We run robot cells that load round parts into machines at our own plants, and we pay for every repair. We need a pneumatic three-jaw parallel gripper that holds work from outside or inside.

1. Quantity: 600 a year.
2. The jaws move together, 13 mm each, in 0.2 s a stroke. The workpiece's centre repeats within 0.05 mm.
3. At 6 bar each jaw pushes outward with 1,030 N and inward with at least 850 N, measured at the jaw. The supply is 3 to 8 bar.
4. Workpieces weigh up to 15.5 kg; fingers are up to 170 mm long.
5. Each jaw also withstands, at standstill, 2,500 N along the gripper's axis, 140 N m tipping the finger in or out, 110 N m tipping it sideways and 95 N m twisting it about a line parallel to the axis.
6. Our fingers fit two M6 threads 24 mm apart, with 10 mm locating sleeves.
7. Our adapter plates have three bolts on a 112 mm circle (M10 from the robot's side, or M8 from the jaw side) and two opposite 6 mm dowels on that circle, square to one bolt's radius.
8. Air comes by G1/8 hose fittings, or through the plate to two M4 ports 30 mm apart, astride that same bolt's radius and 53 mm out along it.
9. Without fingers and leads: at most 190 mm across with the jaws open, 75 mm high and 3 kg.
10. Open and closed are each reported by two separate 24 V sensors, so that a fault shows. Their points can be set without dismantling.
11. Cells are indoor and dry, with some dust. Greasing must not need dismantling. Our fitters replace worn parts, from general suppliers where possible.
12. Leave fixings for a dust cover and for sprung pushers, to be added later.
13. This is a premium tool: life comes before price, but price is compared.

The maker should be an automation-parts firm with machining, grinding and sheet-metal work, and suppliers of castings, forgings, mouldings, heat treatment and coatings.

The designer's answer:

**What the forces ask of the cylinder**

Three jaws at 1,030 N make 3,090 N. I allow 0.70 for friction in greased ramps and guides. With 15 mm of piston for 13 mm of jaw, the piston needs 3,090 × 13/15 / 0.70 = 3,826 N. At 6 bar that is 6,377 mm², so the bore is 90 mm (6,362 mm²).

The bolt circle limits the bore from outside. M10 threads at radius 56 reach in to 51, which leaves 6 mm of wall round a 90 mm bore.

The worst internal load is one jaw meeting the work alone at 8 bar. The piston then pushes with 0.8 × 6,362 = 5,089 N to open, on the hook's broad outer face, or pulls with 0.8 × 6,049 = 4,839 N to close, on two narrow lips.

**Turning one axial stroke into three radial ones**

| Choice | Alternative | Why it loses |
|---|---|---|
| One axial piston | Three radial cylinders | Even without friction each needs a 47 mm bore (1,030 / 0.6). Under a 27 mm jaw that is 74 mm before any wall, and they still need synchronising |
| Sloping hooks in T-slots | Bell-crank levers | A 5 mm radius lever end, 13 mm wide, meets its jaw on a line: 0.418 × √(5,870 × 210,000 / (13 × 5)) ≈ 1,800 MPa |
| 15 mm piston stroke | 13 mm, a 45° ramp | Needs a 97 mm bore, leaving 2.5 mm to the bolt threads |
| | 19 mm, an 80 mm bore | Adds 4 mm to the cylinder and 4 mm to the wedge's room: 75 mm high, with no margin |
| Three ribs a side | One rib a side | Three times the pressure, about 133 MPa on anodised aluminium |

The wedge has three hooks on ramps 40.9° from the axis. Rising opens the jaws, so opening gets the full bore. Closing loses the 19.96 mm rod's area and gives 3,629 × 15/13 / 3 × 0.70 = 977 N a jaw.

**One jaw alone on its hook**

The hook takes 4,839 / sin 40.9° = 7,390 N. Fully open, 11 mm of its length bears on two strips about 2.3 mm wide, so the pressure is 7,390 / (2 × 2.3 × 11) = 146 MPa. Hardened, greased steel carries that.

The force's line then crosses the axis at height 37, close to the rod bush at 30 to 38. That keeps the tilting moment small. The bush sees about 53 MPa (8,550 N / (20 × 8)). The piston's guide ring is loaded most at the other end of the stroke, when opening: about 10 MPa (3,570 N / (90 × 4)). Neither rod nor piston rubs on the housing.

**Long fingers and the slideways**

A 170 mm finger puts its force 186 mm above the middle rib. I add the 140 N m to the jaw's push at 6 bar: 140 + 1,030 × 0.186 = 332 N m. The lowest ribs are the shortest, with 46 mm in the guide when open. Over that length the peak is 6 × 332,000 / 46² = 941 N/mm. Six ribs share it over 3.55 mm of depth, at 44 MPa.

The same lever costs grip. With friction of 0.1, and the guide's reactions 31 mm apart (two thirds of 46), the guides take 2 × 0.1 × 186 / 31 = 1.2 times the finger's force. Closing at 6 bar then leaves about 1,396 / 2.2 = 635 N at the tip, before ramp losses.

**Fitting it into 67 mm**

The cover takes heights 0 to 6, the deck is at 66 and the finger faces are at 67. The bore's roof steps from 35.5 down to 31 under the wedge's pocket and to 26 at the boss round the rod. The piston is dished to follow it.

The stops are the piston's pad on the cover and its hub on the boss, 15 mm apart. Elsewhere 0.5 mm of air remains under the roof.

**Materials and processes at 600 a year**

This is too few to pay for dies, so all made pieces are cut from bar, plate, strip or sheet.

| Piece | Material | Process and what it asks |
|---|---|---|
| Housing | 7075-T6 | Milled, bore turned, hard anodised, bore polished; guide flanks broached, running out into the wedge pocket |
| Bottom cover | 7075-T6 | Milled from plate, hard anodised |
| Jaws | 16MnCr5 | Milled, slot broached, case-hardened, ground; reliefs in the slot's corners |
| Wedge with rod | 16MnCr5 | Turned, milled, case-hardened, ground; undercut beneath the head |
| Piston | 7075-T6 | Turned, anodised |
| Centre cover, pusher plates, lock plates | Stainless 304 | Laser-cut, then drilled |
| Switch cams | C45 | Milled, blackened |
| Switch brackets | Acetal | Milled |
| Name plate | 5052 aluminium | Laser-cut, anodised |

**Air paths and sensing**

Each G1/8 port meets an upright passage that also ends in an M4 port in the mounting face, plugged for hose use. A 3 mm slanted hole feeds each chamber. A stroke needs 0.095 l × 7 bar absolute / 0.2 s = 3.3 l/s of free air. The hole passes about 7.1 mm² × 0.2 × 0.7 × 7 = 7 l/s.

Two inductive switches look up at steel cams under the jaws, with a 1.05 mm gap against a 1.5 mm range. A key through the jaw's end plate sets each cam. The third jaw carries a spare cam.

Two magnetic switches read the piston from C-slots in the housing. Three magnets, 120° apart, let the wedge go in any of three ways round. The leads leave sideways above the mounting face, so the adapter plate needs no cable way.

**Bought parts**

Seals, bush, guide ring, rubber tube, magnets, pin, screws, spring washers and switches are bought. The sliding seals are X-rings, 85 × 2.65 on the piston and 20 × 1.8 round the rod.

**Assembly and repair**

1. Fit the bush from above and the rod seal from below.
2. Slide in the jaws, complete with cams and lock plates.
3. Set the jaws 19.3 mm out and lower the wedge. Its feet drop into the slots and draw the jaws home.
4. Fit the piston from below with its pin and M8 bolt, then the bottom cover with its two M4 plugs.
5. Add the top plates and the M5 plug, then the switches, and set them.

In use the jaws stop at 13 mm, so the hooks cannot leave. For a new piston seal or guide ring, take off the bottom cover and the piston. The rod seal and bush also need the wedge out. The switches come out downward, so to change one the gripper must leave its adapter plate.

**Check against the brief**

| Target | Verdict |
|---|---|
| 600 a year | Met: no made piece needs a die |
| 13 mm stroke | Met: 13 mm |
| 0.2 s; centre within 0.05 mm | To be tested, the 0.2 s with the holding valves fitted |
| 1,030 N out, 850 N in | Outward missed on paper, inward to be tested; 0.70 efficiency gives 1,028 and 977 N, so the outward force is 2 N short, and seal friction still comes off it: a longer piston stroke must make that up, from the 8 mm of height left |
| 3 to 8 bar | To be tested: starting at 3, sealing and fatigue at 8 |
| 15.5 kg, 170 mm fingers | Missed by friction alone: ramp losses cut the 635 N to about 977 / 2.2 = 444 N a jaw, which at 0.1 friction holds 133 N against 152 N of weight, and only 67 N at 3 bar. With the usual factor of 2, work above 6.8 kg (3.4 kg at 3 bar) must sit in shaped fingers that carry its weight; the friction is assumed throughout, so a grip test must set these limits before release |
| Static force and moments | To be tested; ribs worked at 44 MPa in the tipping case at 6 bar, 53 MPa at 8 bar |
| Finger, plate and air interfaces | Met in threads and positions (24, 112, 30 and 53 mm); whether the buyer's plates suit has still to be asked: the plate's dowels must reach past the 6 mm bottom cover into the housing, and for air through the plate, the plate must carry the O-rings round the two M4 ports |
| 190 mm across, 75 mm high, 3 kg | Met only without the holding valves: 169.5 mm, 67 mm, 2.7 kg |
| Two sensors for each state, settable | Met in layout; switching points to be tested |
| Dry cells with some dust | To be tested: the slideways are open |
| Greasing | Met for the wedge, by an M5 port into its pocket; how far grease spreads along the slideways is to be tested |
| Replaceable wear parts | Met for seals, bush and guide ring; missed for the slideways, which are cut in the housing, so I offer the housing as a spare with three jaws already fitted to it; the price of that set has to be worked out; the wedge's hooks wear too, so it must also be kept as a spare |
| Dust cover, pushers | Met: M3 threads in the jaw ends of the housing, three 12 mm bores in the deck |
| Life and price | Life is not shown: ramps, slideways and seals need an endurance run. Not costed, which must be done before prices can be compared |

Three weak spots remain, all of them open:

- **One jaw first, at 8 bar.** The sharp corners of the hook's web and the rod's fillet concentrate the stress; their fatigue life is still to be worked out and tested, and the web's corners must be rounded if it falls short. Until then, work that meets one jaw first at every cycle should be centred, or the supply kept to 6 bar, to which the buyer has yet to agree.
- **Open slideways.** Dust can reach the grease until the dust cover is fitted. If the dust test shows quick wear, the jaws need wipers, or the cover from the start.
- **No brake.** If the air fails the grip goes, unless a pressure-holding valve is fitted outside. The work could fall on someone, so safe holding is missed: before release the gripper must get such a valve for each chamber, at the G1/8 ports or, for air through the plate, where the air enters the plate, and a vent for repairs; the model that follows has neither, and their pilot lines, cost, weight and room within the 190 mm have to be worked out.

design.py (build123d, millimetres) builds the pieces and their assembly, and ends with product, the parts list, where each made piece names the folder of its shop programs. Its other words: bodies: what moves as one, the first standing still; joins: how the copies of a body hold; joints: a tree, each at 0 in the pose drawn; flexible: thin and springy; stops: copies that meet at the end of a range; loops: pins that close a linkage; cables: drawn only; order: each copy with the way it comes from, and how far; show: about six seconds of the product at work; stands: false if it is held, hung or bolted down; mounted: what a wall, door or bench holds; along: threaded on before the wire is fixed; carries: the load of its use; yearly: how many are made in a year; spec: the ratings, loads, sizes and flows of such a product; aside: pushed off its place meanwhile; drives: what moves each axis; tools: tool points with their payload. Part 1 of 2:

FILE: design.py
"""Three-jaw pneumatic centric gripper: 90 mm bore, 155 mm body, 13 mm stroke a jaw.

A double-acting piston moves a three-armed wedge hook along the axis. Each hook runs in a slanted T-slot of a
base jaw, so the jaws open as the piston rises and close as it falls. The gripper is drawn closed.
The housing, its bottom cover, the jaws, the wedge and the piston have their origin on the axis, in the mounting face.
"""

import math

from build123d import *


# ---- Threads and drills
M2, M2_5, M3, M4, M5, M6, M8, M10 = 2, 2.5, 3, 4, 5, 6, 8, 10
G18 = 9.728  # ISO 228 G1/8
PITCH = {M2: 0.4, M2_5: 0.45, M3: 0.5, M4: 0.7, M5: 0.8, M6: 1.0, M8: 1.25, M10: 1.5, G18: 0.907}
TAP_DRILL = {M2_5: 2.05, M3: 2.5, M4: 3.3, M5: 4.2, M6: 5.0, M8: 6.8, M10: 8.5, G18: 8.8}
CLEAR_D = {M2_5: 2.7, M3: 3.2, M4: 4.5, M5: 5.5, M8: 8.4, M10: 10.5}
DRILL_POINT = 140
REAM_STOCK = 0.2
REAM_RUN_OUT = 0.6
LEAD_IN = 0.3
THROUGH = 90  # length of a cut that runs out at both ends

# ---- Directions and heights
JAW_ANGLES = (90, 210, 330)
SIDE_ANGLES = (270, 30, 150)
FRONT_ANGLE, PORT_ANGLE = SIDE_ANGLES[:2]
JOINT_Z = 6  # bottom cover to housing
FLANGE_Z = 27.5
LEDGE_Z = 44
DECK_Z = 66
JAW_TOP_Z = 67

# ---- Housing outside; each _R is a flat's distance from the axis
BODY_D = 155
END_R = 74
FLANGE_R = 65
DECK_R = 56
BARREL_END_R = 65
BARREL_SIDE_R = 64
BARREL_CORNER = 15
SEAM_CHAMFER = 0.3
DECK_CHAMFER = 1  # on the deck's flats, and on the ledge
SCALLOP_D = 16
SCALLOP_BLEND = 2
END_HOLES = ((18, 54.6), (16, 36.5))  # M3 for the dust cover: from the slideway's middle, height
END_HOLE_DEPTH = 6

# ---- Robot side: three M10 (or M8 from above) and two 6 H7 dowels on a 112 circle
BOLT_CIRCLE_R = 56
MOUNT_THREAD_Z = 26
DOWEL_ANGLES = (PORT_ANGLE + 90, PORT_ANGLE + 270)
DOWEL_D = 6
DOWEL_Z = 16
DOWEL_ENTRY_D = 7

# ---- Cylinder and wedge pocket
BORE_D = 90
JAW_STROKE = 13
PISTON_STROKE = 15
BORE_TOP_Z = 35.5
ROOF_D = 62  # the roof is thicker under the wedge pocket
ROOF_Z = 31
BOSS_D = 31  # holds the rod's seal and bush, and stops the piston
BOSS_Z = 26
BOSS_CHAMFER = 1.5
MOUTH_D = 91.5  # pilots the cover, and takes the lower air inlet clear of the piston seal as that goes in
MOUTH_Z = 10
MOUTH_TAPER_Z = 11.5
POCKET_Z = 38
POCKET_D = 36
POCKET_ARM_R = 31
POCKET_ARM_W = 17
POCKET_CORNER = 4.5

# ---- Rod guide: a wrapped bush in an H7 seat takes the side load when one jaw meets the work first
BUSH_BORE = 20
BUSH_D = 23
BUSH_L = 8
BUSH_Z = POCKET_Z - BUSH_L
ROD_HOLE_D = 20.3  # the rod never touches the housing
ROD_SEAL = (20, 1.8)  # X-rings and O-rings are given by bore and cord
ROD_GROOVE_D = 23.1
ROD_GROOVE_W = 2.1
ROD_SEAL_Z = (BOSS_Z + BUSH_Z) / 2

# ---- Air: two G1/8 side ports and two M4 ports in the mounting face, with their passages
PORT_Y = 15  # seen from outside, the left port (-1) closes and the right one (1) opens
PORT_Z = 19
PORT_THREAD = 8.5
PORT_DEPTH = 12
FEED_X = 53
FEED_ANGLE = math.degrees(math.atan2(PORT_Y, FEED_X))
FEED_TOP_Z = {-1: 42.5, 1: PORT_Z}  # upright passages
INLET_D = 3  # slanted drillings from the bore into those passages
INLET_RISE = 30
INLET_START = {-1: (43.5, BORE_TOP_Z), 1: (MOUTH_D / 2, 8.2)}  # radius and height, where the piston seal never bears
INLET_LENGTH = {-1: 12.5, 1: 11}

# ---- M5 port for grease or purge air
PURGE_Y = -22.5
PURGE_Z = 39.6
PURGE_THREAD = 6.5
PURGE_DEPTH = 45  # at its full diameter into the wedge pocket

# ---- Slideways
JAW_W = 20
SLOT_W = 20.3
SLOT_FLOOR_Z = 40
RELIEF_W = 12
RELIEF_Z = 39
RIB_PITCH = 6.4
RIB_Z = [45 + k * RIB_PITCH for k in range(3)]
FLANK_ANGLE = 15
GROOVE_SPAN = 28.6
GROOVE_TIP_W = 1.8
GROOVE_START_R = 8
TOOTH_CHAMFER = 0.3  # clears the grinding wheel's radius in the roots of the jaw's ribs
RIB_SPAN = 28  # the ribs' roots are sharp, as a disc cutter leaves them
RIB_PLAY = 0.02  # on each flank, after anodising
RIB_LEAD = 4.2

# ---- Jaw, closed; the finger side is two M6 with seats for 10 mm locating sleeves, which come with the fingers
JAW_BOTTOM_Z = 40.3
JAW_STEP_Z = 63.8  # runs under the centre cover
JAW_INNER_R = 6.5
JAW_STEP_R = 26
JAW_OUTER_R = 66.5
JAW_CHAMFER = 0.5
FINGER_HOLE_R = (35, 59)
FINGER_THREAD = 14
SLEEVE_D = 10
SLEEVE_DEPTH = 3
SLEEVE_RELIEF = (10.3, 0.6)  # for the grinding wheel, at the seat's bottom: diameter, height

# ---- Wedge hook, its rod and the T-slots that it runs in, with depths square to the ramp
RAMP_ANGLE = math.degrees(math.atan2(JAW_STROKE, PISTON_STROKE))  # from the axis
RAMP_FOOT_R = 32  # the hook's outer face, level with the jaw's underside
HOOK_ANGLES = (0, 120, 240)
HOOK_W = 13
HOOK_T = 4.5
WEB_W = 6  # its corners to the hook are sharp, as a disc cutter leaves them
LIP_T = 5.5
LIP_END = 32.5  # along the slot, where the lips end square
HOOK_PLAY = 0.025  # on each working face
HOOK_ROOM = 0.4  # where nothing bears; beside the web it clears the grinding wheel's radius
TEE_CORNER = 0.8
TEE_RELIEF = 0.1  # their depth under the ground faces
TEE_W = HOOK_W + 2 * HOOK_ROOM
TEE_H = HOOK_T + 2 * HOOK_PLAY
NECK_W = WEB_W + 2 * HOOK_ROOM
WEDGE_D = 61  # cuts the hooks' feet narrower than the slots' mouths, so that they drop in from above
FOOT_CHAMFER = 0.8
FOOT_CHAMFER_R = 24  # where it runs out, in the groove behind the hook
JAW_ENTRY = 19.3  # the jaws stand this far out, within 0.9, to take the hooks
WEDGE_BOTTOM_Z = 38.6  # clears a bush that is 0.25 over its length, so that the piston's pad is the stop
WEDGE_TOP_Z = 48.7
WEDGE_FILLET = 24
ROD_D = BUSH_BORE - 0.04  # f7
ROD_END_Z = 9.5
ROD_LEAD = (0.3, 0.6)  # for the bush and the rod seal: radial, axial
ROD_FILLET = 1.5  # under the head, in an undercut that clears the grinding wheel and the bush
ROD_UNDERCUT = 1
ROD_UNDERCUT_L = 3.2
ROD_THREAD = 16.5
HUB_SEAL = (8.5, 1.5)  # in the rod's end
SMALL_SEAL_DEPTH = 1.15  # seat of a 1.5 cord

# ---- Piston, down
PISTON_D = BORE_D - 0.5  # only its guide ring and its seal touch the bore
AIR_GAP = 0.5  # under the roof, when the hub has landed on the boss
HUB_Z = BOSS_Z - PISTON_STROKE
DISH_Z = ROOF_Z - PISTON_STROKE - AIR_GAP
PISTON_TOP_Z = BORE_TOP_Z - PISTON_STROKE - AIR_GAP
ROD_SEAT_D = BUSH_BORE
PAD_D = 40  # end stop on the bottom cover
PAD_H = 0.7
SKIRT_D = 84
RIM_Z = 10.3
GUIDE_RING = (BORE_D - 0.1, 1.5, 4)  # outside diameter as fitted, thickness, width
GUIDE_RING_GAP = 2
GUIDE_RING_Z = 13.35
GUIDE_GROOVE_D = GUIDE_RING[0] - 2 * GUIDE_RING[1]
GUIDE_GROOVE_W = 4.1
PISTON_SEAL = (85, 2.65)
PISTON_SEAL_Z = 17.7
PISTON_GROOVE_D = 85.3
PISTON_GROOVE_W = 3
NAVE_D = 21  # under the hub, round the bolt's head
NAVE_Z = 3.8
NAVE_FOOT_D = NAVE_D + 2 * (JOINT_Z - NAVE_Z)
BOLT_HEAD_D = 17.9
BOLT_SINK_D = 18.3
PIN_D = 2  # keeps a magnet at the switch slots
PIN_L = 6
PIN_R = 7.75
PIN_SEAT_D = 2.05
PIN_SEAT_DEPTH = 2
PIN_SLIP_D = 2.2
PIN_SLIP_DEPTH = 4.4  # the pin is shut in, and never holds the rod off its seat
MAGNET_D = 8  # three, 120 degrees apart, so that the wedge may go in any way round
MAGNET_H = 4
MAGNET_POCKET_D = 8.2
MAGNET_Z = 8.5  # the pockets' floor
MAGNET_R = 37

# ---- Bottom cover's spigot, seals and screws
SPIGOT_D = MOUTH_D - 0.06
SPIGOT_BORE_D = 86
SPIGOT_TOP_Z = 7.5
COVER_SEAL = (92, 2)
COVER_GROOVE_D = 97
COVER_GROOVE_DEPTH = 1.55
FEED_SEAL = (4, 1.5)
NAVE_ROOM_D = 26
NAVE_ROOM_Z = 3.5
COVER_SCREW_ANGLES = [a + s for a in JAW_ANGLES for s in (-15, 15)]  # M5, on the bolt circle
COVER_SCREW_HEAD_D = 11.2
COVER_SCREW_SINK_D = 11.6
COVER_SCREW_THREAD = 11.5

# ---- Centre cover, pusher plates and name plate
CAP_R = 25
CAP_CORNER = 8
CAP_T = 2
CAP_SCREW_R = 21.7
CAP_SINK_D = 5.8
PLATE_R = 37
PLATE_L = 32
PLATE_W = 15
PLATE_T = 2
PLATE_CORNER = 4
PLATE_HOLE_D = 10
PLATE_SCREW_Y = 12.5
PLATE_SINK_D = 6
TOP_SCREW_HEAD_D = 5.5
TOP_SCREW_RIM = 0.4
TOP_SCREW_THREAD = 7
RECESS_GAP = 0.15
PUSHER_BORE_D = 12  # takes the rod and spring of the optional pusher
PUSHER_BORE_Z = 42
LABEL_L = 26
LABEL_H = 10.5
LABEL_T = 0.5
LABEL_CORNER = 2
LABEL_Z = 17

# ---- Switch cam in the underside of each jaw, and its setting screw
CAM_SCREW_Z = 45
CAM_BOTTOM_Z = 39.25
CAM_STEP_Z = 42.7
CAM_TOP_Z = 47.3
CAM_L = 6
CAM_FOOT_W = 8
CAM_STEM_W = 4.3
CAM_SETTINGS = (55, 63.2, 48.8)  # the cam's middle on each jaw: spare, closed, open
CAM_RECESS_R = 40
CAM_RECESS_W = 11
CAM_RECESS_CORNER = 3.5
CAM_RECESS_Z = 42.8  # more than three times the switch's range above its face
CAM_SLOT_W = 4.4
CAM_SLOT_R = 41.5
CAM_SLOT_Z = 47.5
CAM_SCREW_L = 30  # a set screw that turns in a hole of the jaw and one of the lock plate, and is shut in between them
CAM_JOURNAL_D = 3.1
CAM_JOURNAL_DEPTH = 1.2  # in the lock plate
CAM_RING = (1, 2.5, 5)  # bore, outside, free length of a rubber ring behind its tip, which presses it against the lock plate; friction keeps the setting
CAM_RING_ROOM = 4  # the ring's squeeze takes up the tolerance of the screw's length
CAM_SCREW_R = JAW_OUTER_R + CAM_JOURNAL_DEPTH  # its socket end
CAM_RING_R = CAM_SCREW_R - CAM_SCREW_L - CAM_RING_ROOM  # the hole's bottom

# ---- Lock plate on each jaw's end; the cam is set through its middle hole
LOCK_L = 13
LOCK_H = 8
LOCK_T = 2.5
LOCK_CORNER = 1
LOCK_KEY_D = 2.2
LOCK_SCREW_Y = 4.25
LOCK_SCREW_THREAD = 4.5

# ---- Inductive switches, 8 mm plain barrels, and their brackets; each is shut in between the ledges of its window and a lip of its bracket
SWITCH_ANGLES = JAW_ANGLES[1:]
SWITCH_D = 8
SWITCH_L = 20
SWITCH_TOP_Z = 38.2  # its face, 1.05 under the cam
SWITCH_WINDOW = (12, 6.6)  # in the slideway's floor; the barrel's rim stops on a ledge at each side
SWITCH_WINDOW_Z = 38
SWITCH_HOLE_D = 8.1
SWITCH_HOLE_R = 62.5
SWITCH_R = SWITCH_HOLE_R - (SWITCH_HOLE_D - SWITCH_D) / 2  # pressed to the back of its groove
BRACKET_L = 29
BRACKET_H = 11
BRACKET_T = 3.6
BRACKET_CORNER = 1.5
BRACKET_R = BARREL_END_R + 0.15  # drawn unbent on the barrel: 0.2 N m on its screws bends its ends onto the housing
BRACKET_Z = 21.5
BRACKET_LIP_Y = SWITCH_TOP_Z - SWITCH_L - BRACKET_Z
BRACKET_SCREW_Y = 9
BRACKET_SCREW_THREAD = 8.5
WASHER_D = 7
WASHER_T = 1.2

# ---- Magnetic switches, each sliding in a standard 4 mm C-slot at the bottom of a notch
REED_ANGLE = 168
MAGNET_ANGLES = [REED_ANGLE + a for a in HOOK_ANGLES]
NOTCH_W = 12.5
NOTCH_R = 55
NOTCH_CORNER = 3
COVER_NOTCH_R = 50  # the switches slide in through the bottom cover
COVER_NOTCH_CORNER = 1.5
C_SLOT_D = 4.2
C_SLOT_R = 52.2
C_SLOT_Y = 3.1
C_SLOT_Z = 37
C_NECK_W = 3
C_NECK_Z = 26.5
REED_D = 4
REED_L = 17.5
REED_SENSE = 13  # from the switch's tail, like the next three
REED_RIDGE_L = 8
REED_SCREW_Y = 5.8
REED_LEAD_Y = 2
REED_RIDGE_W = 2.8
REED_RIDGE_H = 3.2  # from the barrel's axis
REED_SCREW_L = 5  # a set screw that bears on the slot's bottom, and lifts the barrel against the lips
REED_SCREW_TIP = 0.14  # the rim of its flat point meets the round bottom this much early
REED_R = C_SLOT_R + (math.sqrt(C_SLOT_D**2 - C_NECK_W**2) - math.sqrt(REED_D**2 - C_NECK_W**2)) / 2
REED_REACH = 6  # a switch is on while a magnet's middle is within this of its sensing point
REED_OVERTRAVEL = 2  # set to be on over this much of the piston's stroke, at its end
REED_SETTINGS = ((-1, MAGNET_Z + MAGNET_H / 2 + REED_OVERTRAVEL - REED_REACH),  # closed and open: the way the tip points, the sensing point's height
                 (1, MAGNET_Z + MAGNET_H / 2 + PISTON_STROKE - REED_OVERTRAVEL + REED_REACH))

BASE = (Align.CENTER, Align.CENTER, Align.MIN)
HANG = (Align.CENTER, Align.CENTER, Align.MAX)
BOTH = (-1, 1)


# ---- Places and shared features
def polar(r, angle, across=0):
    """The point r along a direction and across to the left of it."""
    c, s = math.cos(math.radians(angle)), math.sin(math.radians(angle))
    return r * c - across * s, r * s + across * c


def on_top(r, angle, z, across=0):
    return Location((*polar(r, angle, across), z), (0, 0, angle))


def on_bottom(r, angle, z, across=0):
    return on_top(r, angle, z, across) * Rot(180, 0, 0)


def on_side(r, angle, z, across=0):
    """Z points out of an upright face, X runs across it and Y upward."""
    return Plane((*polar(r, angle, across), z), x_dir=(*polar(1, angle + 90), 0), z_dir=(*polar(1, angle), 0)).location


def on_ramp(angle):
    """On the outer face of the hook that points along angle: Z out of it, X down the slope."""
    return Rot(0, 0, angle) * Pos(RAMP_FOOT_R, 0, JAW_BOTTOM_Z) * Rot(0, 90 - RAMP_ANGLE, 0)


def on_inlet(side):
    """At the mouth of a slanted air drilling, Z pointing back into the bore."""
    r, z = INLET_START[side]
    return Rot(0, 0, PORT_ANGLE + side * FEED_ANGLE) * Pos(r, 0, z) * Rot(0, -90 - INLET_RISE, 0)


def on_reed(way, z):
    """At the tail of a magnetic switch: Y toward its tip, Z out of its slot."""
    return on_side(REED_R, REED_ANGLE, z - way * REED_SENSE, way * C_SLOT_Y) * Rot(0, 0, 90 - way * 90)


def point_length(d):
    return d / 2 / math.tan(math.radians(DRILL_POINT / 2))


def drill_depth(thread, depth):
    return depth + 3 * PITCH[thread]


def pilot_drill(d):
    return round(d - REAM_STOCK, 1)


def drilled(d, depth):
    """A blind hole down from the origin, with the drill's point."""
    with BuildPart() as hole:
        with BuildSketch(Plane.XZ):
            Polygon((0, 0), (0, -depth - point_length(d)), (d / 2, -depth), (d / 2, 0), align=None)
        revolve(axis=Axis.Z)
    return hole.part


def tapped(thread, depth, deep=None):
    """A thread at its major diameter, over the hole of its tap drill."""
    with BuildPart() as hole:
        add(drilled(TAP_DRILL[thread], deep or drill_depth(thread, depth)))
        Cylinder(thread / 2, depth, align=HANG)
    return hole.part


def reamed(d, depth):
    """An H7 hole, over the hole of its drill."""
    with BuildPart() as hole:
        add(drilled(pilot_drill(d), depth + REAM_RUN_OUT))
        Cylinder(d / 2, depth, align=HANG)
    return hole.part


def six_flats(side_r, end_r):
    """Three flats between the jaws and three at their ends."""
    with BuildSketch() as outline:
        RegularPolygon(side_r, 3, major_radius=False, rotation=JAW_ANGLES[0])
        RegularPolygon(end_r, 3, major_radius=False, rotation=FRONT_ANGLE, mode=Mode.INTERSECT)
    return outline.sketch


def barrel_outline():
    """Shared by the cylinder section and the bottom cover."""
    with BuildSketch() as outline:
        add(six_flats(BARREL_SIDE_R, BARREL_END_R))
        fillet(outline.vertices(), BARREL_CORNER)
    return outline.sketch


def flange_outline():
    with BuildSketch() as outline:
        add(six_flats(FLANGE_R, END_R))
        Circle(BODY_D / 2, mode=Mode.INTERSECT)
    return outline.sketch


def deck_outline():
    """With a scallop over each mounting hole, for the bolt's head and its key."""
    with BuildSketch() as outline:
        add(six_flats(DECK_R, END_R))
        with PolarLocations(BOLT_CIRCLE_R, 3, FRONT_ANGLE):
            Circle(SCALLOP_D / 2, mode=Mode.SUBTRACT)
        fillet([v for v in outline.vertices() if math.hypot(v.X, v.Y) < FLANGE_R], SCALLOP_BLEND)
    return outline.sketch


def cap_outline(gap=0):
    with BuildSketch() as outline:
        RegularPolygon(CAP_R + gap, 6, major_radius=False)
        fillet(outline.vertices(), CAP_CORNER + gap)
    return outline.sketch


def jaw_outline():
    """Over the ribs, which are chamfered at the end that enters the slideway."""
    with BuildSketch() as outline:
        with Locations((JAW_INNER_R, 0)):
            Rectangle(JAW_OUTER_R - JAW_INNER_R, RIB_SPAN, align=(Align.MIN, Align.CENTER))
        chamfer(outline.vertices().group_by(Axis.X)[0], RIB_LEAD)
    return outline.sketch


def star_outline():
    """The wedge's three arms, out of a turned disc."""
    with BuildSketch() as outline:
        with PolarLocations(0, 3):
            Rectangle(WEDGE_D, HOOK_W, align=(Align.MIN, Align.CENTER))
        fillet([v for v in outline.vertices() if math.hypot(v.X, v.Y) < HOOK_W], WEDGE_FILLET)
        Circle(WEDGE_D / 2, mode=Mode.INTERSECT)
    return outline.sketch


def half_tooth(y, play=0):
    """Half the height of a groove at y from the slideway's middle; less the play, that of a rib."""
    return GROOVE_TIP_W / 2 + (GROOVE_SPAN / 2 - y) * math.tan(math.radians(FLANK_ANGLE)) - play


def toothed_section(width, span, bottom, top, play=0, edge=0):
    """Corners (across, height) of a core with three teeth on each side; edge chamfers the teeth's roots."""
    root, tip = width / 2, span / 2
    flank = [(root, half_tooth(root, play) + edge), (root + edge, half_tooth(root + edge, play))][:2 if edge else 1] + [(tip, half_tooth(tip, play))]
    right = [(root, bottom)]
    for z in RIB_Z:
        right += [(y, z - half) for y, half in flank] + [(y, z + half) for y, half in reversed(flank)]
    right.append((root, top))
    return right + [(-y, z) for y, z in reversed(right)]


def tee_section(stock=0):
    """The T-slot, with X across it and Y from its floor toward the lips; stock stays on the faces that are ground."""
    with BuildSketch() as section:
        with Locations((0, TEE_H / 2)):
            Rectangle(TEE_W - 2 * TEE_CORNER, TEE_H - 2 * stock)
            with GridLocations(TEE_W - 2 * TEE_CORNER, 0, 2, 1):
                SlotOverall(TEE_H + 2 * TEE_RELIEF, 2 * TEE_CORNER, rotation=90)
            Rectangle(NECK_W, HOOK_T + LIP_T, align=(Align.CENTER, Align.MIN))
    return section.sketch


# ---- Made pieces
def make_housing():
    with BuildPart() as housing:
        # Cylinder section, flange and guide deck
        with BuildSketch(Plane.XY.offset(JOINT_Z)):
            add(barrel_outline())
        extrude(amount=FLANGE_Z - JOINT_Z)
        chamfer(housing.edges().group_by(Axis.Z)[0], SEAM_CHAMFER)
        with BuildSketch(Plane.XY.offset(FLANGE_Z)):
            add(flange_outline())
        extrude(amount=LEDGE_Z - FLANGE_Z)
        chamfer([e for e in housing.edges().group_by(Axis.Z)[-1] if abs(math.hypot(e.center().X, e.center().Y) - END_R) > 1], DECK_CHAMFER)
        with BuildSketch(Plane.XY.offset(FLANGE_Z)):
            add(deck_outline())
        extrude(amount=DECK_Z - FLANGE_Z)
        chamfer([e for e in housing.edges().group_by(Axis.Z)[-1] if math.hypot(e.center().X, e.center().Y) < FLANGE_R], DECK_CHAMFER)

        # Bore with its mouth and stepped roof; in the boss the rod seal's groove and the bush's seat
        with BuildSketch(Plane.XZ):
            rod, low, high = ROD_HOLE_D / 2, ROD_SEAL_Z - ROD_GROOVE_W / 2, ROD_SEAL_Z + ROD_GROOVE_W / 2
            Polygon(
                (0, JOINT_Z), (MOUTH_D / 2 + LEAD_IN, JOINT_Z), (MOUTH_D / 2, JOINT_Z + LEAD_IN), (MOUTH_D / 2, MOUTH_Z),
                (BORE_D / 2, MOUTH_TAPER_Z), (BORE_D / 2, BORE_TOP_Z), (ROOF_D / 2, BORE_TOP_Z), (ROOF_D / 2, ROOF_Z), (BOSS_D / 2, ROOF_Z),
                (BOSS_D / 2, BOSS_Z + BOSS_CHAMFER), (BOSS_D / 2 - BOSS_CHAMFER, BOSS_Z), (rod + LEAD_IN, BOSS_Z), (rod, BOSS_Z + LEAD_IN),
                (rod, low), (ROD_GROOVE_D / 2, low), (ROD_GROOVE_D / 2, high), (rod, high), (rod, BUSH_Z), (BUSH_D / 2, BUSH_Z),
                (BUSH_D / 2, POCKET_Z - LEAD_IN), (BUSH_D / 2 + LEAD_IN, POCKET_Z), (0, POCKET_Z), align=None)
        revolve(axis=Axis.Z, mode=Mode.SUBTRACT)

        # Wedge pocket
        with BuildSketch(Plane.XY.offset(POCKET_Z)):
            Circle(POCKET_D / 2)
            with PolarLocations(POCKET_ARM_R / 2, 3, JAW_ANGLES[0]):
                RectangleRounded(POCKET_ARM_R, POCKET_ARM_W, POCKET_CORNER)
        extrude(amount=DECK_Z - POCKET_Z, mode=Mode.SUBTRACT)

        # Toothed slideways, each with a relief for the switch cam
        for angle in JAW_ANGLES:
            with BuildSketch(Plane(on_side(GROOVE_START_R, angle, 0))):
                Polygon(*toothed_section(SLOT_W, GROOVE_SPAN, SLOT_FLOOR_Z, JAW_TOP_Z, edge=TOOTH_CHAMFER), align=None)
                with Locations((0, SLOT_FLOOR_Z)):
                    Rectangle(RELIEF_W, 2 * (SLOT_FLOOR_Z - RELIEF_Z))
            extrude(amount=END_R, mode=Mode.SUBTRACT)

        # Recesses for the centre cover and the pusher plates, with their holes
        with BuildSketch(Plane.XY.offset(DECK_Z)):
            add(cap_outline(RECESS_GAP))
        extrude(amount=-CAP_T, mode=Mode.SUBTRACT)
        with BuildSketch(Plane.XY.offset(DECK_Z)):
            with PolarLocations(PLATE_R, 3, FRONT_ANGLE):
                RectangleRounded(PLATE_W + 2 * RECESS_GAP, PLATE_L + 2 * RECESS_GAP, PLATE_CORNER + RECESS_GAP)
        extrude(amount=-PLATE_T, mode=Mode.SUBTRACT)
        with Locations([on_top(CAP_SCREW_R, a, DECK_Z - CAP_T) for a in SIDE_ANGLES]):
            add(tapped(M3, TOP_SCREW_THREAD), mode=Mode.SUBTRACT)
        with Locations([on_top(PLATE_R, a, DECK_Z - PLATE_T, s * PLATE_SCREW_Y) for a in SIDE_ANGLES for s in BOTH]):
            add(tapped(M3, TOP_SCREW_THREAD), mode=Mode.SUBTRACT)
        with Locations([on_top(PLATE_R, a, DECK_Z) for a in SIDE_ANGLES]):
            add(drilled(PUSHER_BORE_D, DECK_Z - PUSHER_BORE_Z), mode=Mode.SUBTRACT)

        # From below: mounting holes, dowel holes, cover screws and the holes for the inductive switches
        with Locations([on_bottom(BOLT_CIRCLE_R, a, JOINT_Z) for a in SIDE_ANGLES]):
            add(tapped(M10, MOUNT_THREAD_Z - JOINT_Z, LEDGE_Z - JOINT_Z), mode=Mode.SUBTRACT)
        with Locations([on_bottom(BOLT_CIRCLE_R, a, JOINT_Z) for a in DOWEL_ANGLES]):
            add(reamed(DOWEL_D, DOWEL_Z - JOINT_Z), mode=Mode.SUBTRACT)
        with Locations([on_bottom(BOLT_CIRCLE_R, a, JOINT_Z) for a in COVER_SCREW_ANGLES]):
            add(tapped(M5, COVER_SCREW_THREAD), mode=Mode.SUBTRACT)
        with Locations([on_top(SWITCH_HOLE_R, a, JOINT_Z) for a in JAW_ANGLES]):
            Cylinder(SWITCH_HOLE_D / 2, SWITCH_TOP_Z - JOINT_Z, align=BASE, mode=Mode.SUBTRACT)
        with BuildSketch(Plane.XY.offset(SWITCH_WINDOW_Z)):
            with PolarLocations(SWITCH_HOLE_R, 3, JAW_ANGLES[0]):
                SlotOverall(*SWITCH_WINDOW)
        extrude(amount=SLOT_FLOOR_Z - SWITCH_WINDOW_Z, mode=Mode.SUBTRACT)

        # Air: side port, upright passage and slanted inlet for each chamber; the purge port ends in the wedge pocket
        for side in BOTH:
            with Locations(on_side(BARREL_SIDE_R, PORT_ANGLE, PORT_Z, side * PORT_Y)):
                add(tapped(G18, PORT_THREAD, PORT_DEPTH), mode=Mode.SUBTRACT)
            with Locations(on_bottom(FEED_X, PORT_ANGLE, JOINT_Z, side * PORT_Y)):
                add(drilled(TAP_DRILL[M4], FEED_TOP_Z[side] - JOINT_Z), mode=Mode.SUBTRACT)
            with Locations(on_inlet(side) * Pos(0, 0, INLET_D)):
                add(drilled(INLET_D, INLET_LENGTH[side] + INLET_D), mode=Mode.SUBTRACT)
        with Locations(on_side(FLANGE_R, FRONT_ANGLE, PURGE_Z, PURGE_Y)):
            add(tapped(M5, PURGE_THREAD, PURGE_DEPTH), mode=Mode.SUBTRACT)

        # Jaw ends: holes for the dust cover and for a switch bracket
        with Locations([on_side(END_R, a, z, s * y) for a in JAW_ANGLES for y, z in END_HOLES for s in BOTH]):
            add(tapped(M3, END_HOLE_DEPTH), mode=Mode.SUBTRACT)
        with Locations([on_side(BARREL_END_R, a, BRACKET_Z, s * BRACKET_SCREW_Y) for a in JAW_ANGLES for s in BOTH]):
            add(tapped(M4, BRACKET_SCREW_THREAD), mode=Mode.SUBTRACT)

        # Notch and C-slots for the magnetic switches, and the name plate's recess
        with BuildSketch(Plane(on_side(NOTCH_R, REED_ANGLE, 0))):
            RectangleRounded(NOTCH_W, 2 * FLANGE_Z, NOTCH_CORNER)
        extrude(amount=END_R - NOTCH_R, mode=Mode.SUBTRACT)
        with Locations([on_bottom(C_SLOT_R, REED_ANGLE, JOINT_Z, s * C_SLOT_Y) for s in BOTH]):
            add(drilled(C_SLOT_D, C_SLOT_Z - JOINT_Z), mode=Mode.SUBTRACT)
        with BuildSketch(Plane(on_side(C_SLOT_R, REED_ANGLE, 0))):
            with GridLocations(2 * C_SLOT_Y, 0, 2, 1):
                SlotOverall(2 * C_NECK_Z, C_NECK_W, rotation=90)
        extrude(amount=NOTCH_R - C_SLOT_R, mode=Mode.SUBTRACT)
        with BuildSketch(Plane(on_side(BARREL_SIDE_R, FRONT_ANGLE, LABEL_Z))):
            RectangleRounded(LABEL_L + 2 * RECESS_GAP, LABEL_H + 2 * RECESS_GAP, LABEL_CORNER + RECESS_GAP)
        extrude(amount=-LABEL_T, mode=Mode.SUBTRACT)
    return housing.part


def make_bottom_cover():
    with BuildPart() as cover:
        with BuildSketch():
            add(barrel_outline())
        extrude(amount=JOINT_Z)
        chamfer(cover.edges().filter_by(Plane.XY), SEAM_CHAMFER)

        # Ways for the switches
        with BuildSketch():
            with PolarLocations(SWITCH_HOLE_R, 3, JAW_ANGLES[0]):
                Circle(SWITCH_HOLE_D / 2)
            with PolarLocations(COVER_NOTCH_R, 1, REED_ANGLE):
                RectangleRounded(END_R - COVER_NOTCH_R, NOTCH_W, COVER_NOTCH_CORNER, align=(Align.MIN, Align.CENTER))
        extrude(amount=JOINT_Z, mode=Mode.SUBTRACT)

        # Spigot, with the O-ring's groove round its foot
        with BuildSketch(Plane.XY.offset(JOINT_Z)):
            Circle(SPIGOT_D / 2)
            Circle(SPIGOT_BORE_D / 2, mode=Mode.SUBTRACT)
        extrude(amount=SPIGOT_TOP_Z - JOINT_Z)
        chamfer(cover.edges().group_by(Axis.Z)[-1].sort_by(SortBy.RADIUS)[-1], LEAD_IN)
        with BuildSketch(Plane.XY.offset(JOINT_Z)):
            Circle(COVER_GROOVE_D / 2)
            Circle(SPIGOT_D / 2, mode=Mode.SUBTRACT)
        extrude(amount=-COVER_GROOVE_DEPTH, mode=Mode.SUBTRACT)
        with Locations((0, 0, JOINT_Z)):
            Hole(NAVE_ROOM_D / 2, JOINT_Z - NAVE_ROOM_Z)

        with Locations([on_top(BOLT_CIRCLE_R, a, JOINT_Z) for a in SIDE_ANGLES]):
            Hole(CLEAR_D[M10] / 2)
        with Locations([on_top(BOLT_CIRCLE_R, a, JOINT_Z) for a in DOWEL_ANGLES]):
            Hole(DOWEL_ENTRY_D / 2)
        with Locations([on_bottom(BOLT_CIRCLE_R, a, 0) for a in COVER_SCREW_ANGLES]):
            CounterSinkHole(CLEAR_D[M5] / 2, COVER_SCREW_SINK_D / 2, counter_sink_angle=90)
        with Locations([on_top(FEED_X, PORT_ANGLE, JOINT_Z, s * PORT_Y) for s in BOTH]):  # M4 ports, each under an O-ring
            CounterBoreHole(M4 / 2, FEED_SEAL[0] / 2 + FEED_SEAL[1], SMALL_SEAL_DEPTH)
    return cover.part


def make_jaw():
    with BuildPart() as jaw:
        with BuildSketch(Plane.YZ.offset(JAW_INNER_R)):
            Polygon(*toothed_section(JAW_W, RIB_SPAN, JAW_BOTTOM_Z, JAW_TOP_Z, RIB_PLAY), align=None)
        extrude(amount=JAW_OUTER_R - JAW_INNER_R)
        with BuildSketch(Plane.XY.offset(JAW_BOTTOM_Z)):
            add(jaw_outline())
        extrude(amount=JAW_TOP_Z - JAW_BOTTOM_Z, mode=Mode.INTERSECT)
        with Locations((0, 0, JAW_STEP_Z)):
            Box(2 * JAW_STEP_R, RIB_SPAN, JAW_TOP_Z - JAW_STEP_Z, align=BASE, mode=Mode.SUBTRACT)
        chamfer(jaw.edges().group_by(Axis.Z)[-1], JAW_CHAMFER)

        # Finger holes and sleeve seats
        with Locations([(r, 0, JAW_TOP_Z) for r in FINGER_HOLE_R]):
            add(tapped(M6, FINGER_THREAD), mode=Mode.SUBTRACT)
            CounterSinkHole(SLEEVE_D / 2, SLEEVE_D / 2 + LEAD_IN, SLEEVE_DEPTH, counter_sink_angle=90)
        with Locations([(r, 0, JAW_TOP_Z - SLEEVE_DEPTH) for r in FINGER_HOLE_R]):
            Cylinder(SLEEVE_RELIEF[0] / 2, SLEEVE_RELIEF[1], align=BASE, mode=Mode.SUBTRACT)

        # Slanted T-slot between two lips, the slope under them and their square ends
        with BuildSketch(Plane(on_ramp(0) * Pos(0, 0, HOOK_PLAY) * Rot(-90, 90, 0))):
            add(tee_section())
        extrude(amount=THROUGH / 2, both=True, mode=Mode.SUBTRACT)
        with Locations(on_ramp(0) * Pos(0, 0, -HOOK_T - LIP_T)):
            Box(THROUGH, 2 * RIB_SPAN, JAW_W, align=HANG, mode=Mode.SUBTRACT)
        with Locations(on_ramp(0) * Pos(-LIP_END, 0, 0)):
            Box(JAW_W, 2 * RIB_SPAN, JAW_W, align=(Align.MAX, Align.CENTER, Align.MAX), mode=Mode.SUBTRACT)

        # Way for the switch cam, and the hole for its screw's tip
        with BuildSketch(Plane.XY.offset(JAW_BOTTOM_Z)):
            with Locations((JAW_OUTER_R, 0)):
                RectangleRounded(2 * (JAW_OUTER_R - CAM_RECESS_R), CAM_RECESS_W, CAM_RECESS_CORNER)
        extrude(amount=CAM_RECESS_Z - JAW_BOTTOM_Z, mode=Mode.SUBTRACT)
        with BuildSketch(Plane.XY.offset(JAW_BOTTOM_Z)):
            with Locations((JAW_OUTER_R, 0)):
                SlotOverall(2 * (JAW_OUTER_R - CAM_SLOT_R), CAM_SLOT_W)
        extrude(amount=CAM_SLOT_Z - JAW_BOTTOM_Z, mode=Mode.SUBTRACT)
        with Locations(on_side(JAW_OUTER_R, 0, CAM_SCREW_Z)):
            Hole(CAM_JOURNAL_D / 2, JAW_OUTER_R - CAM_RING_R)
        with Locations([on_side(JAW_OUTER_R, 0, CAM_SCREW_Z, s * LOCK_SCREW_Y) for s in BOTH]):
            add(tapped(M2_5, LOCK_SCREW_THREAD), mode=Mode.SUBTRACT)
    return jaw.part


def make_wedge():
    with BuildPart() as wedge:
        with BuildSketch(Plane.XY.offset(WEDGE_BOTTOM_Z)):
            add(star_outline())
        extrude(amount=WEDGE_TOP_Z - WEDGE_BOTTOM_Z)
        chamfer([e for e in wedge.edges().group_by(Axis.Z)[0].filter_by(GeomType.CIRCLE) if math.hypot(e.center().X, e.center().Y) > FOOT_CHAMFER_R], FOOT_CHAMFER)

        # On each arm the ramp, a groove on either side of the web for the jaw's lips, and the lead-in at the foot's sides
        for angle in HOOK_ANGLES:
            with Locations(on_ramp(angle)):
                Box(THROUGH, 2 * HOOK_W, HOOK_W, align=BASE, mode=Mode.SUBTRACT)
                with Locations([(0, s * (WEB_W + HOOK_W) / 2, -HOOK_T) for s in BOTH]):
                    Box(THROUGH, HOOK_W, LIP_T + HOOK_ROOM, align=HANG, mode=Mode.SUBTRACT)
            with BuildSketch(Plane(on_side(FOOT_CHAMFER_R, angle, WEDGE_BOTTOM_Z))):
                with GridLocations(HOOK_W, 0, 2, 1):
                    RegularPolygon(FOOT_CHAMFER, 4)
            extrude(amount=HOOK_W, mode=Mode.SUBTRACT)

        # Piston rod
        with BuildSketch(Plane.XZ):
            rod, neck, neck_z = ROD_D / 2, ROD_D / 2 - ROD_UNDERCUT, WEDGE_BOTTOM_Z - ROD_FILLET
            with Locations((neck + ROD_FILLET, neck_z)):
                Rectangle(ROD_FILLET, ROD_FILLET, align=(Align.MAX, Align.MIN))
                Circle(ROD_FILLET, mode=Mode.SUBTRACT)
            Polygon((0, ROD_END_Z), (rod - ROD_LEAD[0], ROD_END_Z), (rod, ROD_END_Z + ROD_LEAD[1]), (rod, WEDGE_BOTTOM_Z - ROD_UNDERCUT_L),
                    (neck, neck_z), (neck, WEDGE_BOTTOM_Z), (0, WEDGE_BOTTOM_Z), align=None)
        revolve(axis=Axis.Z)
        with Locations(on_bottom(0, 0, ROD_END_Z)):
            add(tapped(M8, ROD_THREAD), mode=Mode.SUBTRACT)
            Hole(HUB_SEAL[0] / 2 + HUB_SEAL[1], SMALL_SEAL_DEPTH)
        with Locations(on_bottom(PIN_R, 0, ROD_END_Z)):
            add(drilled(PIN_SLIP_D, PIN_SLIP_DEPTH), mode=Mode.SUBTRACT)
    return wedge.part


def make_piston():
    rim, well = PISTON_D / 2, BOSS_D / 2 + AIR_GAP
    with BuildPart() as piston:
        # A dish that takes the boss and the step of the roof; the rod's seat is in its hub
        with BuildSketch(Plane.XZ):
            Polygon(
                (0, NAVE_Z), (NAVE_D / 2, NAVE_Z), (NAVE_FOOT_D / 2, JOINT_Z), (PAD_D / 2, JOINT_Z), (PAD_D / 2, JOINT_Z + PAD_H),
                (SKIRT_D / 2, JOINT_Z + PAD_H), (SKIRT_D / 2, RIM_Z), (rim, RIM_Z), (rim, PISTON_TOP_Z - LEAD_IN), (rim - LEAD_IN, PISTON_TOP_Z),
                (ROOF_D / 2 + AIR_GAP, PISTON_TOP_Z), (ROOF_D / 2 + AIR_GAP, DISH_Z), (well, DISH_Z), (well, HUB_Z + BOSS_CHAMFER), (well - BOSS_CHAMFER, HUB_Z),
                (ROD_SEAT_D / 2 + LEAD_IN, HUB_Z), (ROD_SEAT_D / 2, HUB_Z - LEAD_IN), (ROD_SEAT_D / 2, ROD_END_Z), (0, ROD_END_Z), align=None)
            for root_d, width, z in ((GUIDE_GROOVE_D, GUIDE_GROOVE_W, GUIDE_RING_Z), (PISTON_GROOVE_D, PISTON_GROOVE_W, PISTON_SEAL_Z)):
                with Locations((root_d / 2, z)):
                    Rectangle(BORE_D - root_d, width, align=(Align.MIN, Align.CENTER), mode=Mode.SUBTRACT)
        revolve(axis=Axis.Z)
        with Locations(on_bottom(0, 0, NAVE_Z)):
            CounterSinkHole(CLEAR_D[M8] / 2, BOLT_SINK_D / 2, counter_sink_angle=90)
        with Locations([on_top(MAGNET_R, a, PISTON_TOP_Z) for a in MAGNET_ANGLES]):
            Hole(MAGNET_POCKET_D / 2, PISTON_TOP_Z - MAGNET_Z)
        with Locations(on_top(PIN_R, JAW_ANGLES[0], ROD_END_Z)):
            Hole(PIN_SEAT_D / 2, PIN_SEAT_DEPTH)
    return piston.part


def make_centre_cover():
    with BuildPart() as cap:
        with BuildSketch():
            add(cap_outline())
        extrude(amount=CAP_T)
        with Locations([on_top(CAP_SCREW_R, a, CAP_T) for a in SIDE_ANGLES]):
            CounterSinkHole(CLEAR_D[M3] / 2, CAP_SINK_D / 2, counter_sink_angle=90)
    return cap.part


def make_pusher_plate():
    with BuildPart() as plate:
        with BuildSketch():
            RectangleRounded(PLATE_W, PLATE_L, PLATE_CORNER)
            Circle(PLATE_HOLE_D / 2, mode=Mode.SUBTRACT)
        extrude(amount=PLATE_T)
        with Locations([(0, s * PLATE_SCREW_Y, PLATE_T) for s in BOTH]):
            CounterSinkHole(CLEAR_D[M3] / 2, PLATE_SINK_D / 2, counter_sink_angle=90)
    return plate.part


def make_switch_cam():
    """The origin is in its stem, on the axis of its M3 setting screw."""
    with BuildPart() as cam:
        with Locations((0, 0, CAM_STEP_Z - CAM_SCREW_Z)):
            Box(CAM_L, CAM_FOOT_W, CAM_STEP_Z - CAM_BOTTOM_Z, align=HANG)
            Box(CAM_L, CAM_STEM_W, CAM_TOP_Z - CAM_STEP_Z, align=BASE)
        with Locations(on_side(CAM_L / 2, 0, 0)):
            Hole(M3 / 2)
    return cam.part


def make_lock_plate():
    with BuildPart() as plate:
        with BuildSketch():
            RectangleRounded(LOCK_L, LOCK_H, LOCK_CORNER)
            Circle(LOCK_KEY_D / 2, mode=Mode.SUBTRACT)
            with GridLocations(2 * LOCK_SCREW_Y, 0, 2, 1):
                Circle(CLEAR_D[M2_5] / 2, mode=Mode.SUBTRACT)
        extrude(amount=LOCK_T)
        with Locations(on_bottom(0, 0, 0)):
            add(drilled(CAM_JOURNAL_D, CAM_JOURNAL_DEPTH), mode=Mode.SUBTRACT)
    return plate.part


def make_switch_bracket():
    with BuildPart() as bracket:
        with BuildSketch():
            RectangleRounded(BRACKET_L, BRACKET_H, BRACKET_CORNER)
            with GridLocations(2 * BRACKET_SCREW_Y, 0, 2, 1):
                Circle(CLEAR_D[M4] / 2, mode=Mode.SUBTRACT)
        extrude(amount=BRACKET_T)
        chamfer(bracket.faces().sort_by(Axis.Z)[-1].outer_wire().edges(), LEAD_IN)
        with Locations(Location((0, BRACKET_LIP_Y, SWITCH_R - BRACKET_R), (-90, 0, 0))):  # seat for the 8 mm barrel, which stands on its lip
            Cylinder(SWITCH_D / 2, BRACKET_H, align=BASE, mode=Mode.SUBTRACT)
    return bracket.part


def make_name_plate():
    with BuildPart() as plate:
        with BuildSketch():
            RectangleRounded(LABEL_L, LABEL_H, LABEL_CORNER)
        extrude(amount=LABEL_T)
    return plate.part


# ---- Bought pieces
def key_socket(across_flats, depth):
    with BuildPart() as socket:
        with BuildSketch():
            RegularPolygon(across_flats / 2, 6, major_radius=False)
        extrude(amount=-depth)
    return socket.part


def shank(d, length):
    with BuildPart() as rod:
        Cylinder(d / 2, length, align=HANG)
        chamfer(rod.edges().sort_by(Axis.Z)[0], 0.6 * PITCH[d])
    return rod.part


def make_cap_screw(d, length):
    """ISO 4762."""
    head_d, key = {M2_5: (4.5, 2), M4: (7, 3)}[d]
    with BuildPart() as screw:
        Cylinder(head_d / 2, d, align=BASE)
        chamfer(screw.edges().sort_by(Axis.Z)[-1], 0.09 * d)
        add(shank(d, length))
        with Locations((0, 0, d)):
            add(key_socket(key, 0.55 * d), mode=Mode.SUBTRACT)
    return screw.part


def make_countersunk_screw(d, length):
    """ISO 10642."""
    head_d, key = {M5: (COVER_SCREW_HEAD_D, 3), M8: (BOLT_HEAD_D, 5)}[d]
    with BuildPart() as screw:
        Cone(d / 2, head_d / 2, (head_d - d) / 2, align=HANG)
        add(shank(d, length))
        add(key_socket(key, 0.44 * d), mode=Mode.SUBTRACT)
    return screw.part


def make_top_screw():
    """ISO 14581 M3 x 8, six-lobe socket."""
    with BuildPart() as screw:
        Cylinder(TOP_SCREW_HEAD_D / 2, TOP_SCREW_RIM, align=HANG)
        with Locations((0, 0, -TOP_SCREW_RIM)):
            Cone(M3 / 2, TOP_SCREW_HEAD_D / 2, (TOP_SCREW_HEAD_D - M3) / 2, align=HANG)
        add(shank(M3, 8))
        with BuildSketch():
            Circle(1.05)
            with PolarLocations(1.05, 6):
                Circle(0.35)
        extrude(amount=-0.9, mode=Mode.SUBTRACT)
    return screw.part


def make_set_screw(d, length):
    """ISO 4026."""
    with BuildPart() as screw:
        add(shank(d, length))
        add(key_socket(d / 2, 0.39 * d), mode=Mode.SUBTRACT)
    return screw.part


def make_spring_washer():
    """DIN 7980 M4, pressed flat."""
    with BuildPart() as washer:
        Cylinder(WASHER_D / 2, WASHER_T, align=BASE)
        Hole(WASHER_D / 2 - WASHER_T)
        with Locations(Location((WASHER_D / 2, 0, WASHER_T / 2), (30, 0, 0))):
            Box(WASHER_D / 2, 0.25, 4 * WASHER_T, mode=Mode.SUBTRACT)
    return washer.part


def make_o_ring(bore, cord):
    with BuildPart() as ring:
        Torus((bore + cord) / 2, cord / 2)
    return ring.part


def make_x_ring(bore, cord):
    """Four lips on a square core."""
    with BuildPart() as ring:
        with BuildSketch(Plane.XZ):
            with Locations(((bore + cord) / 2, 0)):
                Rectangle(0.76 * cord, 0.76 * cord)
                with GridLocations(0.58 * cord, 0.58 * cord, 2, 2):
                    Circle(0.21 * cord)
        revolve(axis=Axis.Z)
    return ring.part


def make_friction_ring():
    """A length of rubber tube, free; the origin is in its middle."""
    bore, outside, length = CAM_RING
    with BuildPart() as ring:
        Cylinder(outside / 2, length)
        Hole(bore / 2)
    return ring.part


def make_rod_bush():
    """Steel strip lined with bronze and PTFE; its joint is at -Y."""
    with BuildPart() as bush:
        Cylinder(BUSH_D / 2, BUSH_L, align=BASE)
        Hole(BUSH_BORE / 2)
        chamfer(bush.edges().filter_by(GeomType.CIRCLE), LEAD_IN)
        with Locations((0, -BUSH_D / 2, 0)):
            Box(0.2, BUSH_D / 2, BUSH_L, align=BASE, mode=Mode.SUBTRACT)
    return bush.part


def make_guide_ring():
    """Split on the slant, so that it springs over the piston's rim and lets air pass."""
    outside, thickness, width = GUIDE_RING
    with BuildPart() as ring:
        Cylinder(outside / 2, width)
        Hole(outside / 2 - thickness)
        with Locations(Location((outside / 2, 0, 0), (45, 0, 0))):
            Box(4 * thickness, GUIDE_RING_GAP, 4 * width, mode=Mode.SUBTRACT)
    return ring.part


def make_round(d, length, edge):
    """A dowel pin or a disc magnet."""
    with BuildPart() as pin:
        Cylinder(d / 2, length, align=BASE)
        chamfer(pin.edges().filter_by(GeomType.CIRCLE), edge)
    return pin.part


def make_inductive_switch():
    """The sensing face is at the origin."""
    with BuildPart() as switch:
        Cylinder(SWITCH_D / 2, SWITCH_L, align=HANG)
        chamfer(switch.edges().filter_by(GeomType.CIRCLE), 0.2)
    return switch.part


def make_magnetic_switch():
    """The origin is at its tail, on the barrel's axis; the ridge carries its screw and its lead."""
    with BuildPart() as switch:
        with Locations(Rot(-90, 0, 0)):
            Cylinder(REED_D / 2, REED_L, align=BASE)
        chamfer(switch.edges().sort_by(Axis.Y)[-1], LEAD_IN)
        with BuildSketch():
            with Locations((0, REED_RIDGE_L / 2)):
                SlotOverall(REED_RIDGE_L, REED_RIDGE_W, rotation=90)
        extrude(amount=REED_RIDGE_H)
        with Locations((0, REED_SCREW_Y, REED_RIDGE_H)):
            Hole(M2 / 2)
    return switch.part

if __name__ == "__main__":
    jaw, cam, lock_plate = make_jaw(), make_switch_cam(), make_lock_plate()
    pusher_plate, bracket = make_pusher_plate(), make_switch_bracket()
    top_screw, cover_screw, washer = make_top_screw(), make_countersunk_screw(M5, 16), make_spring_washer()
    cam_screw, reed_screw, feed_plug = make_set_screw(M3, CAM_SCREW_L), make_set_screw(M2, REED_SCREW_L), make_set_screw(M4, 4)
    lock_screw, bracket_screw = make_cap_screw(M2_5, 6), make_cap_screw(M4, 12)
    feed_seal, cam_ring, magnet = make_o_ring(*FEED_SEAL), make_friction_ring(), make_round(MAGNET_D, MAGNET_H, 0.15)
    inductive, magnetic = make_inductive_switch(), make_magnetic_switch()
    cap_screw_z = DECK_Z - (CAP_SINK_D - TOP_SCREW_HEAD_D) / 2 + TOP_SCREW_RIM
    plate_screw_z = DECK_Z - (PLATE_SINK_D - TOP_SCREW_HEAD_D) / 2 + TOP_SCREW_RIM
    cover_screw_z = (COVER_SCREW_SINK_D - COVER_SCREW_HEAD_D) / 2
    reed_screw_z = C_SLOT_R - C_SLOT_D / 2 + REED_SCREW_TIP + REED_SCREW_L - REED_R
    bracket_holes = [on_side(BRACKET_R + BRACKET_T, a, BRACKET_Z, s * BRACKET_SCREW_Y) for a in SWITCH_ANGLES for s in BOTH]

    assembly = Compound(children=[
        Location() * make_housing(),  # Housing-1
        Location() * make_bottom_cover(),  # Bottom cover-1
        *[Rot(0, 0, a) * jaw for a in JAW_ANGLES],  # Jaw
        Rot(0, 0, JAW_ANGLES[0]) * make_wedge(),  # Wedge-1
        Location() * make_piston(),  # Piston-1
        Pos(0, 0, DECK_Z - CAP_T) * make_centre_cover(),  # Centre cover-1
        *[on_top(PLATE_R, a, DECK_Z - PLATE_T) * pusher_plate for a in SIDE_ANGLES],  # Pusher plate
        *[on_top(r, a, CAM_SCREW_Z) * cam for a, r in zip(JAW_ANGLES, CAM_SETTINGS)],  # Switch cam
        *[on_side(JAW_OUTER_R, a, CAM_SCREW_Z) * lock_plate for a in JAW_ANGLES],  # Lock plate
        *[on_side(BRACKET_R, a, BRACKET_Z) * bracket for a in SWITCH_ANGLES],  # Switch bracket
        on_side(BARREL_SIDE_R - LABEL_T, FRONT_ANGLE, LABEL_Z) * make_name_plate(),  # Name plate-1
        on_bottom(0, 0, NAVE_Z + (BOLT_SINK_D - BOLT_HEAD_D) / 2) * make_countersunk_screw(M8, 20),  # Piston bolt-1
        on_top(PIN_R, JAW_ANGLES[0], ROD_END_Z - PIN_SEAT_DEPTH) * make_round(PIN_D, PIN_L, 0.1),  # Piston pin-1
        *[on_top(MAGNET_R, a, MAGNET_Z) * magnet for a in MAGNET_ANGLES],  # Magnet
        on_top(0, PORT_ANGLE, BUSH_Z) * make_rod_bush(),  # Rod bush-1
        Pos(0, 0, GUIDE_RING_Z) * make_guide_ring(),  # Guide ring-1
        Pos(0, 0, PISTON_SEAL_Z) * make_x_ring(*PISTON_SEAL),  # Piston seal-1
        Pos(0, 0, ROD_SEAL_Z) * make_x_ring(*ROD_SEAL),  # Rod seal-1
        Pos(0, 0, ROD_END_Z + SMALL_SEAL_DEPTH / 2) * make_o_ring(*HUB_SEAL),  # Hub seal-1
        Pos(0, 0, JOINT_Z - COVER_GROOVE_DEPTH / 2) * make_o_ring(*COVER_SEAL),  # Cover seal-1
        *[on_top(FEED_X, PORT_ANGLE, JOINT_Z - SMALL_SEAL_DEPTH / 2, s * PORT_Y) * feed_seal for s in BOTH],  # Feed seal
        *[on_bottom(FEED_X, PORT_ANGLE, LEAD_IN, s * PORT_Y) * feed_plug for s in BOTH],  # Feed plug
        on_side(FLANGE_R, FRONT_ANGLE, PURGE_Z, PURGE_Y) * make_set_screw(M5, 5),  # Purge plug-1
        *[on_bottom(BOLT_CIRCLE_R, a, cover_screw_z) * cover_screw for a in COVER_SCREW_ANGLES],  # Cover screw
        *[on_top(CAP_SCREW_R, a, cap_screw_z) * top_screw for a in SIDE_ANGLES],  # Top screw
        *[on_top(PLATE_R, a, plate_screw_z, s * PLATE_SCREW_Y) * top_screw for a in SIDE_ANGLES for s in BOTH],  # Plate screw
        *[on_side(CAM_SCREW_R, a, CAM_SCREW_Z) * cam_screw for a in JAW_ANGLES],  # Cam screw
        *[on_side(CAM_RING_R + CAM_RING_ROOM / 2, a, CAM_SCREW_Z) * cam_ring for a in JAW_ANGLES],  # Friction ring
        *[on_side(JAW_OUTER_R + LOCK_T, a, CAM_SCREW_Z, s * LOCK_SCREW_Y) * lock_screw for a in JAW_ANGLES for s in BOTH],  # Lock screw
        *[hole * washer for hole in bracket_holes],  # Spring washer
        *[hole * Pos(0, 0, WASHER_T) * bracket_screw for hole in bracket_holes],  # Bracket screw
        *[on_top(SWITCH_R, a, SWITCH_TOP_Z) * inductive for a in SWITCH_ANGLES],  # Inductive switch
        *[on_reed(*setting) * magnetic for setting in REED_SETTINGS],  # Magnetic switch
        *[on_reed(*setting) * Pos(0, REED_SCREW_Y, reed_screw_z) * reed_screw for setting in REED_SETTINGS],  # Switch screw
    ])

KHAKI = "#bba977 anodised aluminium"
UP, DOWN = [0, 0, 1], [0, 0, -1]
PISTON_AREA = math.pi / 4 * BORE_D**2
RING_AREA = PISTON_AREA - math.pi / 4 * ROD_D**2
FINGER_L = 170
FINGER_FOOT = polar(sum(FINGER_HOLE_R) / 2, JAW_ANGLES[0])
PAYLOAD_KG = 15.5
JAWS = list(enumerate(JAW_ANGLES, 1))


def copies(name, *numbers):
    return [f"{name}-{n}" for n in numbers]


def outward(angle, length=1):
    return [*polar(length, angle), 0]


def jaw_copies(n):
    return [f"Jaw-{n}", f"Switch cam-{n}", f"Cam screw-{n}", f"Friction ring-{n}", f"Lock plate-{n}", *copies("Lock screw", 2 * n - 1, 2 * n)]


def put(names, way, travel):
    return {"put": names, "from": way, "travel": travel}


def o_ring(bore, cord):
    return {"bought": f"ORING {bore}x{cord}", "material": "rubber NBR", "finish": "black rubber"}


def x_ring(bore, cord, grams):
    return {"bought": f"X-ring seal {bore} x {cord}, NBR 70 Shore A", "material": "rubber NBR", "finish": "black rubber", "grams": grams}


def six_lobe_screw(finish):
    return {"bought": "countersunk six-lobe screw M3 x 8, ISO 14581", "material": "steel", "finish": finish, "grams": 0.5,
            "threads": [{"male": True, "d": M3, "pitch": PITCH[M3], "from": [0, 0, -1.65], "to": [0, 0, -8]}]}


def inductive_lead(angle):
    """Down its groove, and out of the groove's mouth above the mounting face in a bend of 3.5 diameters"""
    d, turn, z = 3, math.radians(75), SWITCH_TOP_Z - SWITCH_L
    out, down = 3.5 * d * (1 - math.cos(turn)), 3.5 * d * math.sin(turn)
    return {"d": d, "finish": "black rubber", "through": [
        ["frame", [*polar(SWITCH_R, angle), z], DOWN],
        ["frame", [*polar(SWITCH_R + out, angle), z - down], [*polar(math.sin(turn), angle), -math.cos(turn)]]]}


def magnetic_lead(setting):
    """From the side of the switch, straight out of the notch"""
    return {"d": 2.4, "finish": "black rubber", "through": [
        ["frame", list((on_reed(*setting) * Pos(0, REED_LEAD_Y, out)).position), outward(REED_ANGLE)] for out in (REED_RIDGE_H, END_R - NOTCH_R)]}


def jaw_steps(n, angle):
    """A jaw gets its cam, friction ring, setting screw and lock plate, and slides in from outside."""
    return [
        {"group": f"jaw {n}", "steps": [
            {"put": [f"Jaw-{n}"]},
            put([f"Friction ring-{n}"], outward(angle), 34),
            put([f"Switch cam-{n}"], DOWN, 12),
            put([f"Cam screw-{n}"], outward(angle), 34),
            put([f"Lock plate-{n}"], outward(angle), 8),
            put(copies("Lock screw", 2 * n - 1, 2 * n), outward(angle), 10)]},
        put([f"@jaw {n}"], outward(angle), 72)]


def switch_steps(n, angle):
    return [
        put([f"Switch bracket-{n}"], outward(angle), 15),
        put(copies("Spring washer", 2 * n - 1, 2 * n), outward(angle), 10),
        put(copies("Bracket screw", 2 * n - 1, 2 * n), outward(angle), 20)]


product = {
    "name": "Three-jaw pneumatic centric gripper",
    "yearly": 600,
    "pieces": {
        "Housing": {"folder": "housing", "material": "aluminium 7075-T6", "finish": KHAKI},
        "Bottom cover": {"folder": "bottom_cover", "material": "aluminium 7075-T6", "finish": KHAKI},
        "Jaw": {"folder": "jaw", "material": "case-hardening steel 16MnCr5", "finish": "blackened steel"},
        "Wedge": {"folder": "wedge", "material": "case-hardening steel 16MnCr5", "finish": "ground steel"},
        "Piston": {"folder": "piston", "material": "aluminium 7075-T6", "finish": "anodised aluminium"},
        "Centre cover": {"folder": "centre_cover", "material": "stainless steel 304", "finish": "stainless steel"},
        "Pusher plate": {"folder": "pusher_plate", "material": "stainless steel 304", "finish": "stainless steel"},
        "Switch cam": {"folder": "switch_cam", "material": "steel C45", "finish": "blackened steel"},
        "Lock plate": {"folder": "lock_plate", "material": "stainless steel 304", "finish": "stainless steel"},
        "Switch bracket": {"folder": "switch_bracket", "material": "acetal (POM)", "finish": "black plastic"},
        "Name plate": {"folder": "name_plate", "material": "aluminium 5052-H32", "finish": "#a52232 anodised aluminium"},
        "Piston bolt": {"bought": "ISO10642 M8x20", "finish": "blackened steel"},
        "Piston pin": {"bought": "hardened dowel pin 2 m6 x 6, steel, ISO 8734", "material": "hardened steel, 60 HRC", "finish": "ground steel", "grams": 0.15},
        "Magnet": {"bought": f"MAGNET {MAGNET_D}x{MAGNET_H}", "material": "neodymium", "finish": "nickel"},
        "Rod bush": {"bought": f"wrapped composite bush {BUSH_BORE} x {BUSH_D} x {BUSH_L}", "material": "mild steel strip with sintered bronze and PTFE lining",
                     "finish": "tin-plated steel", "grams": 6.1},
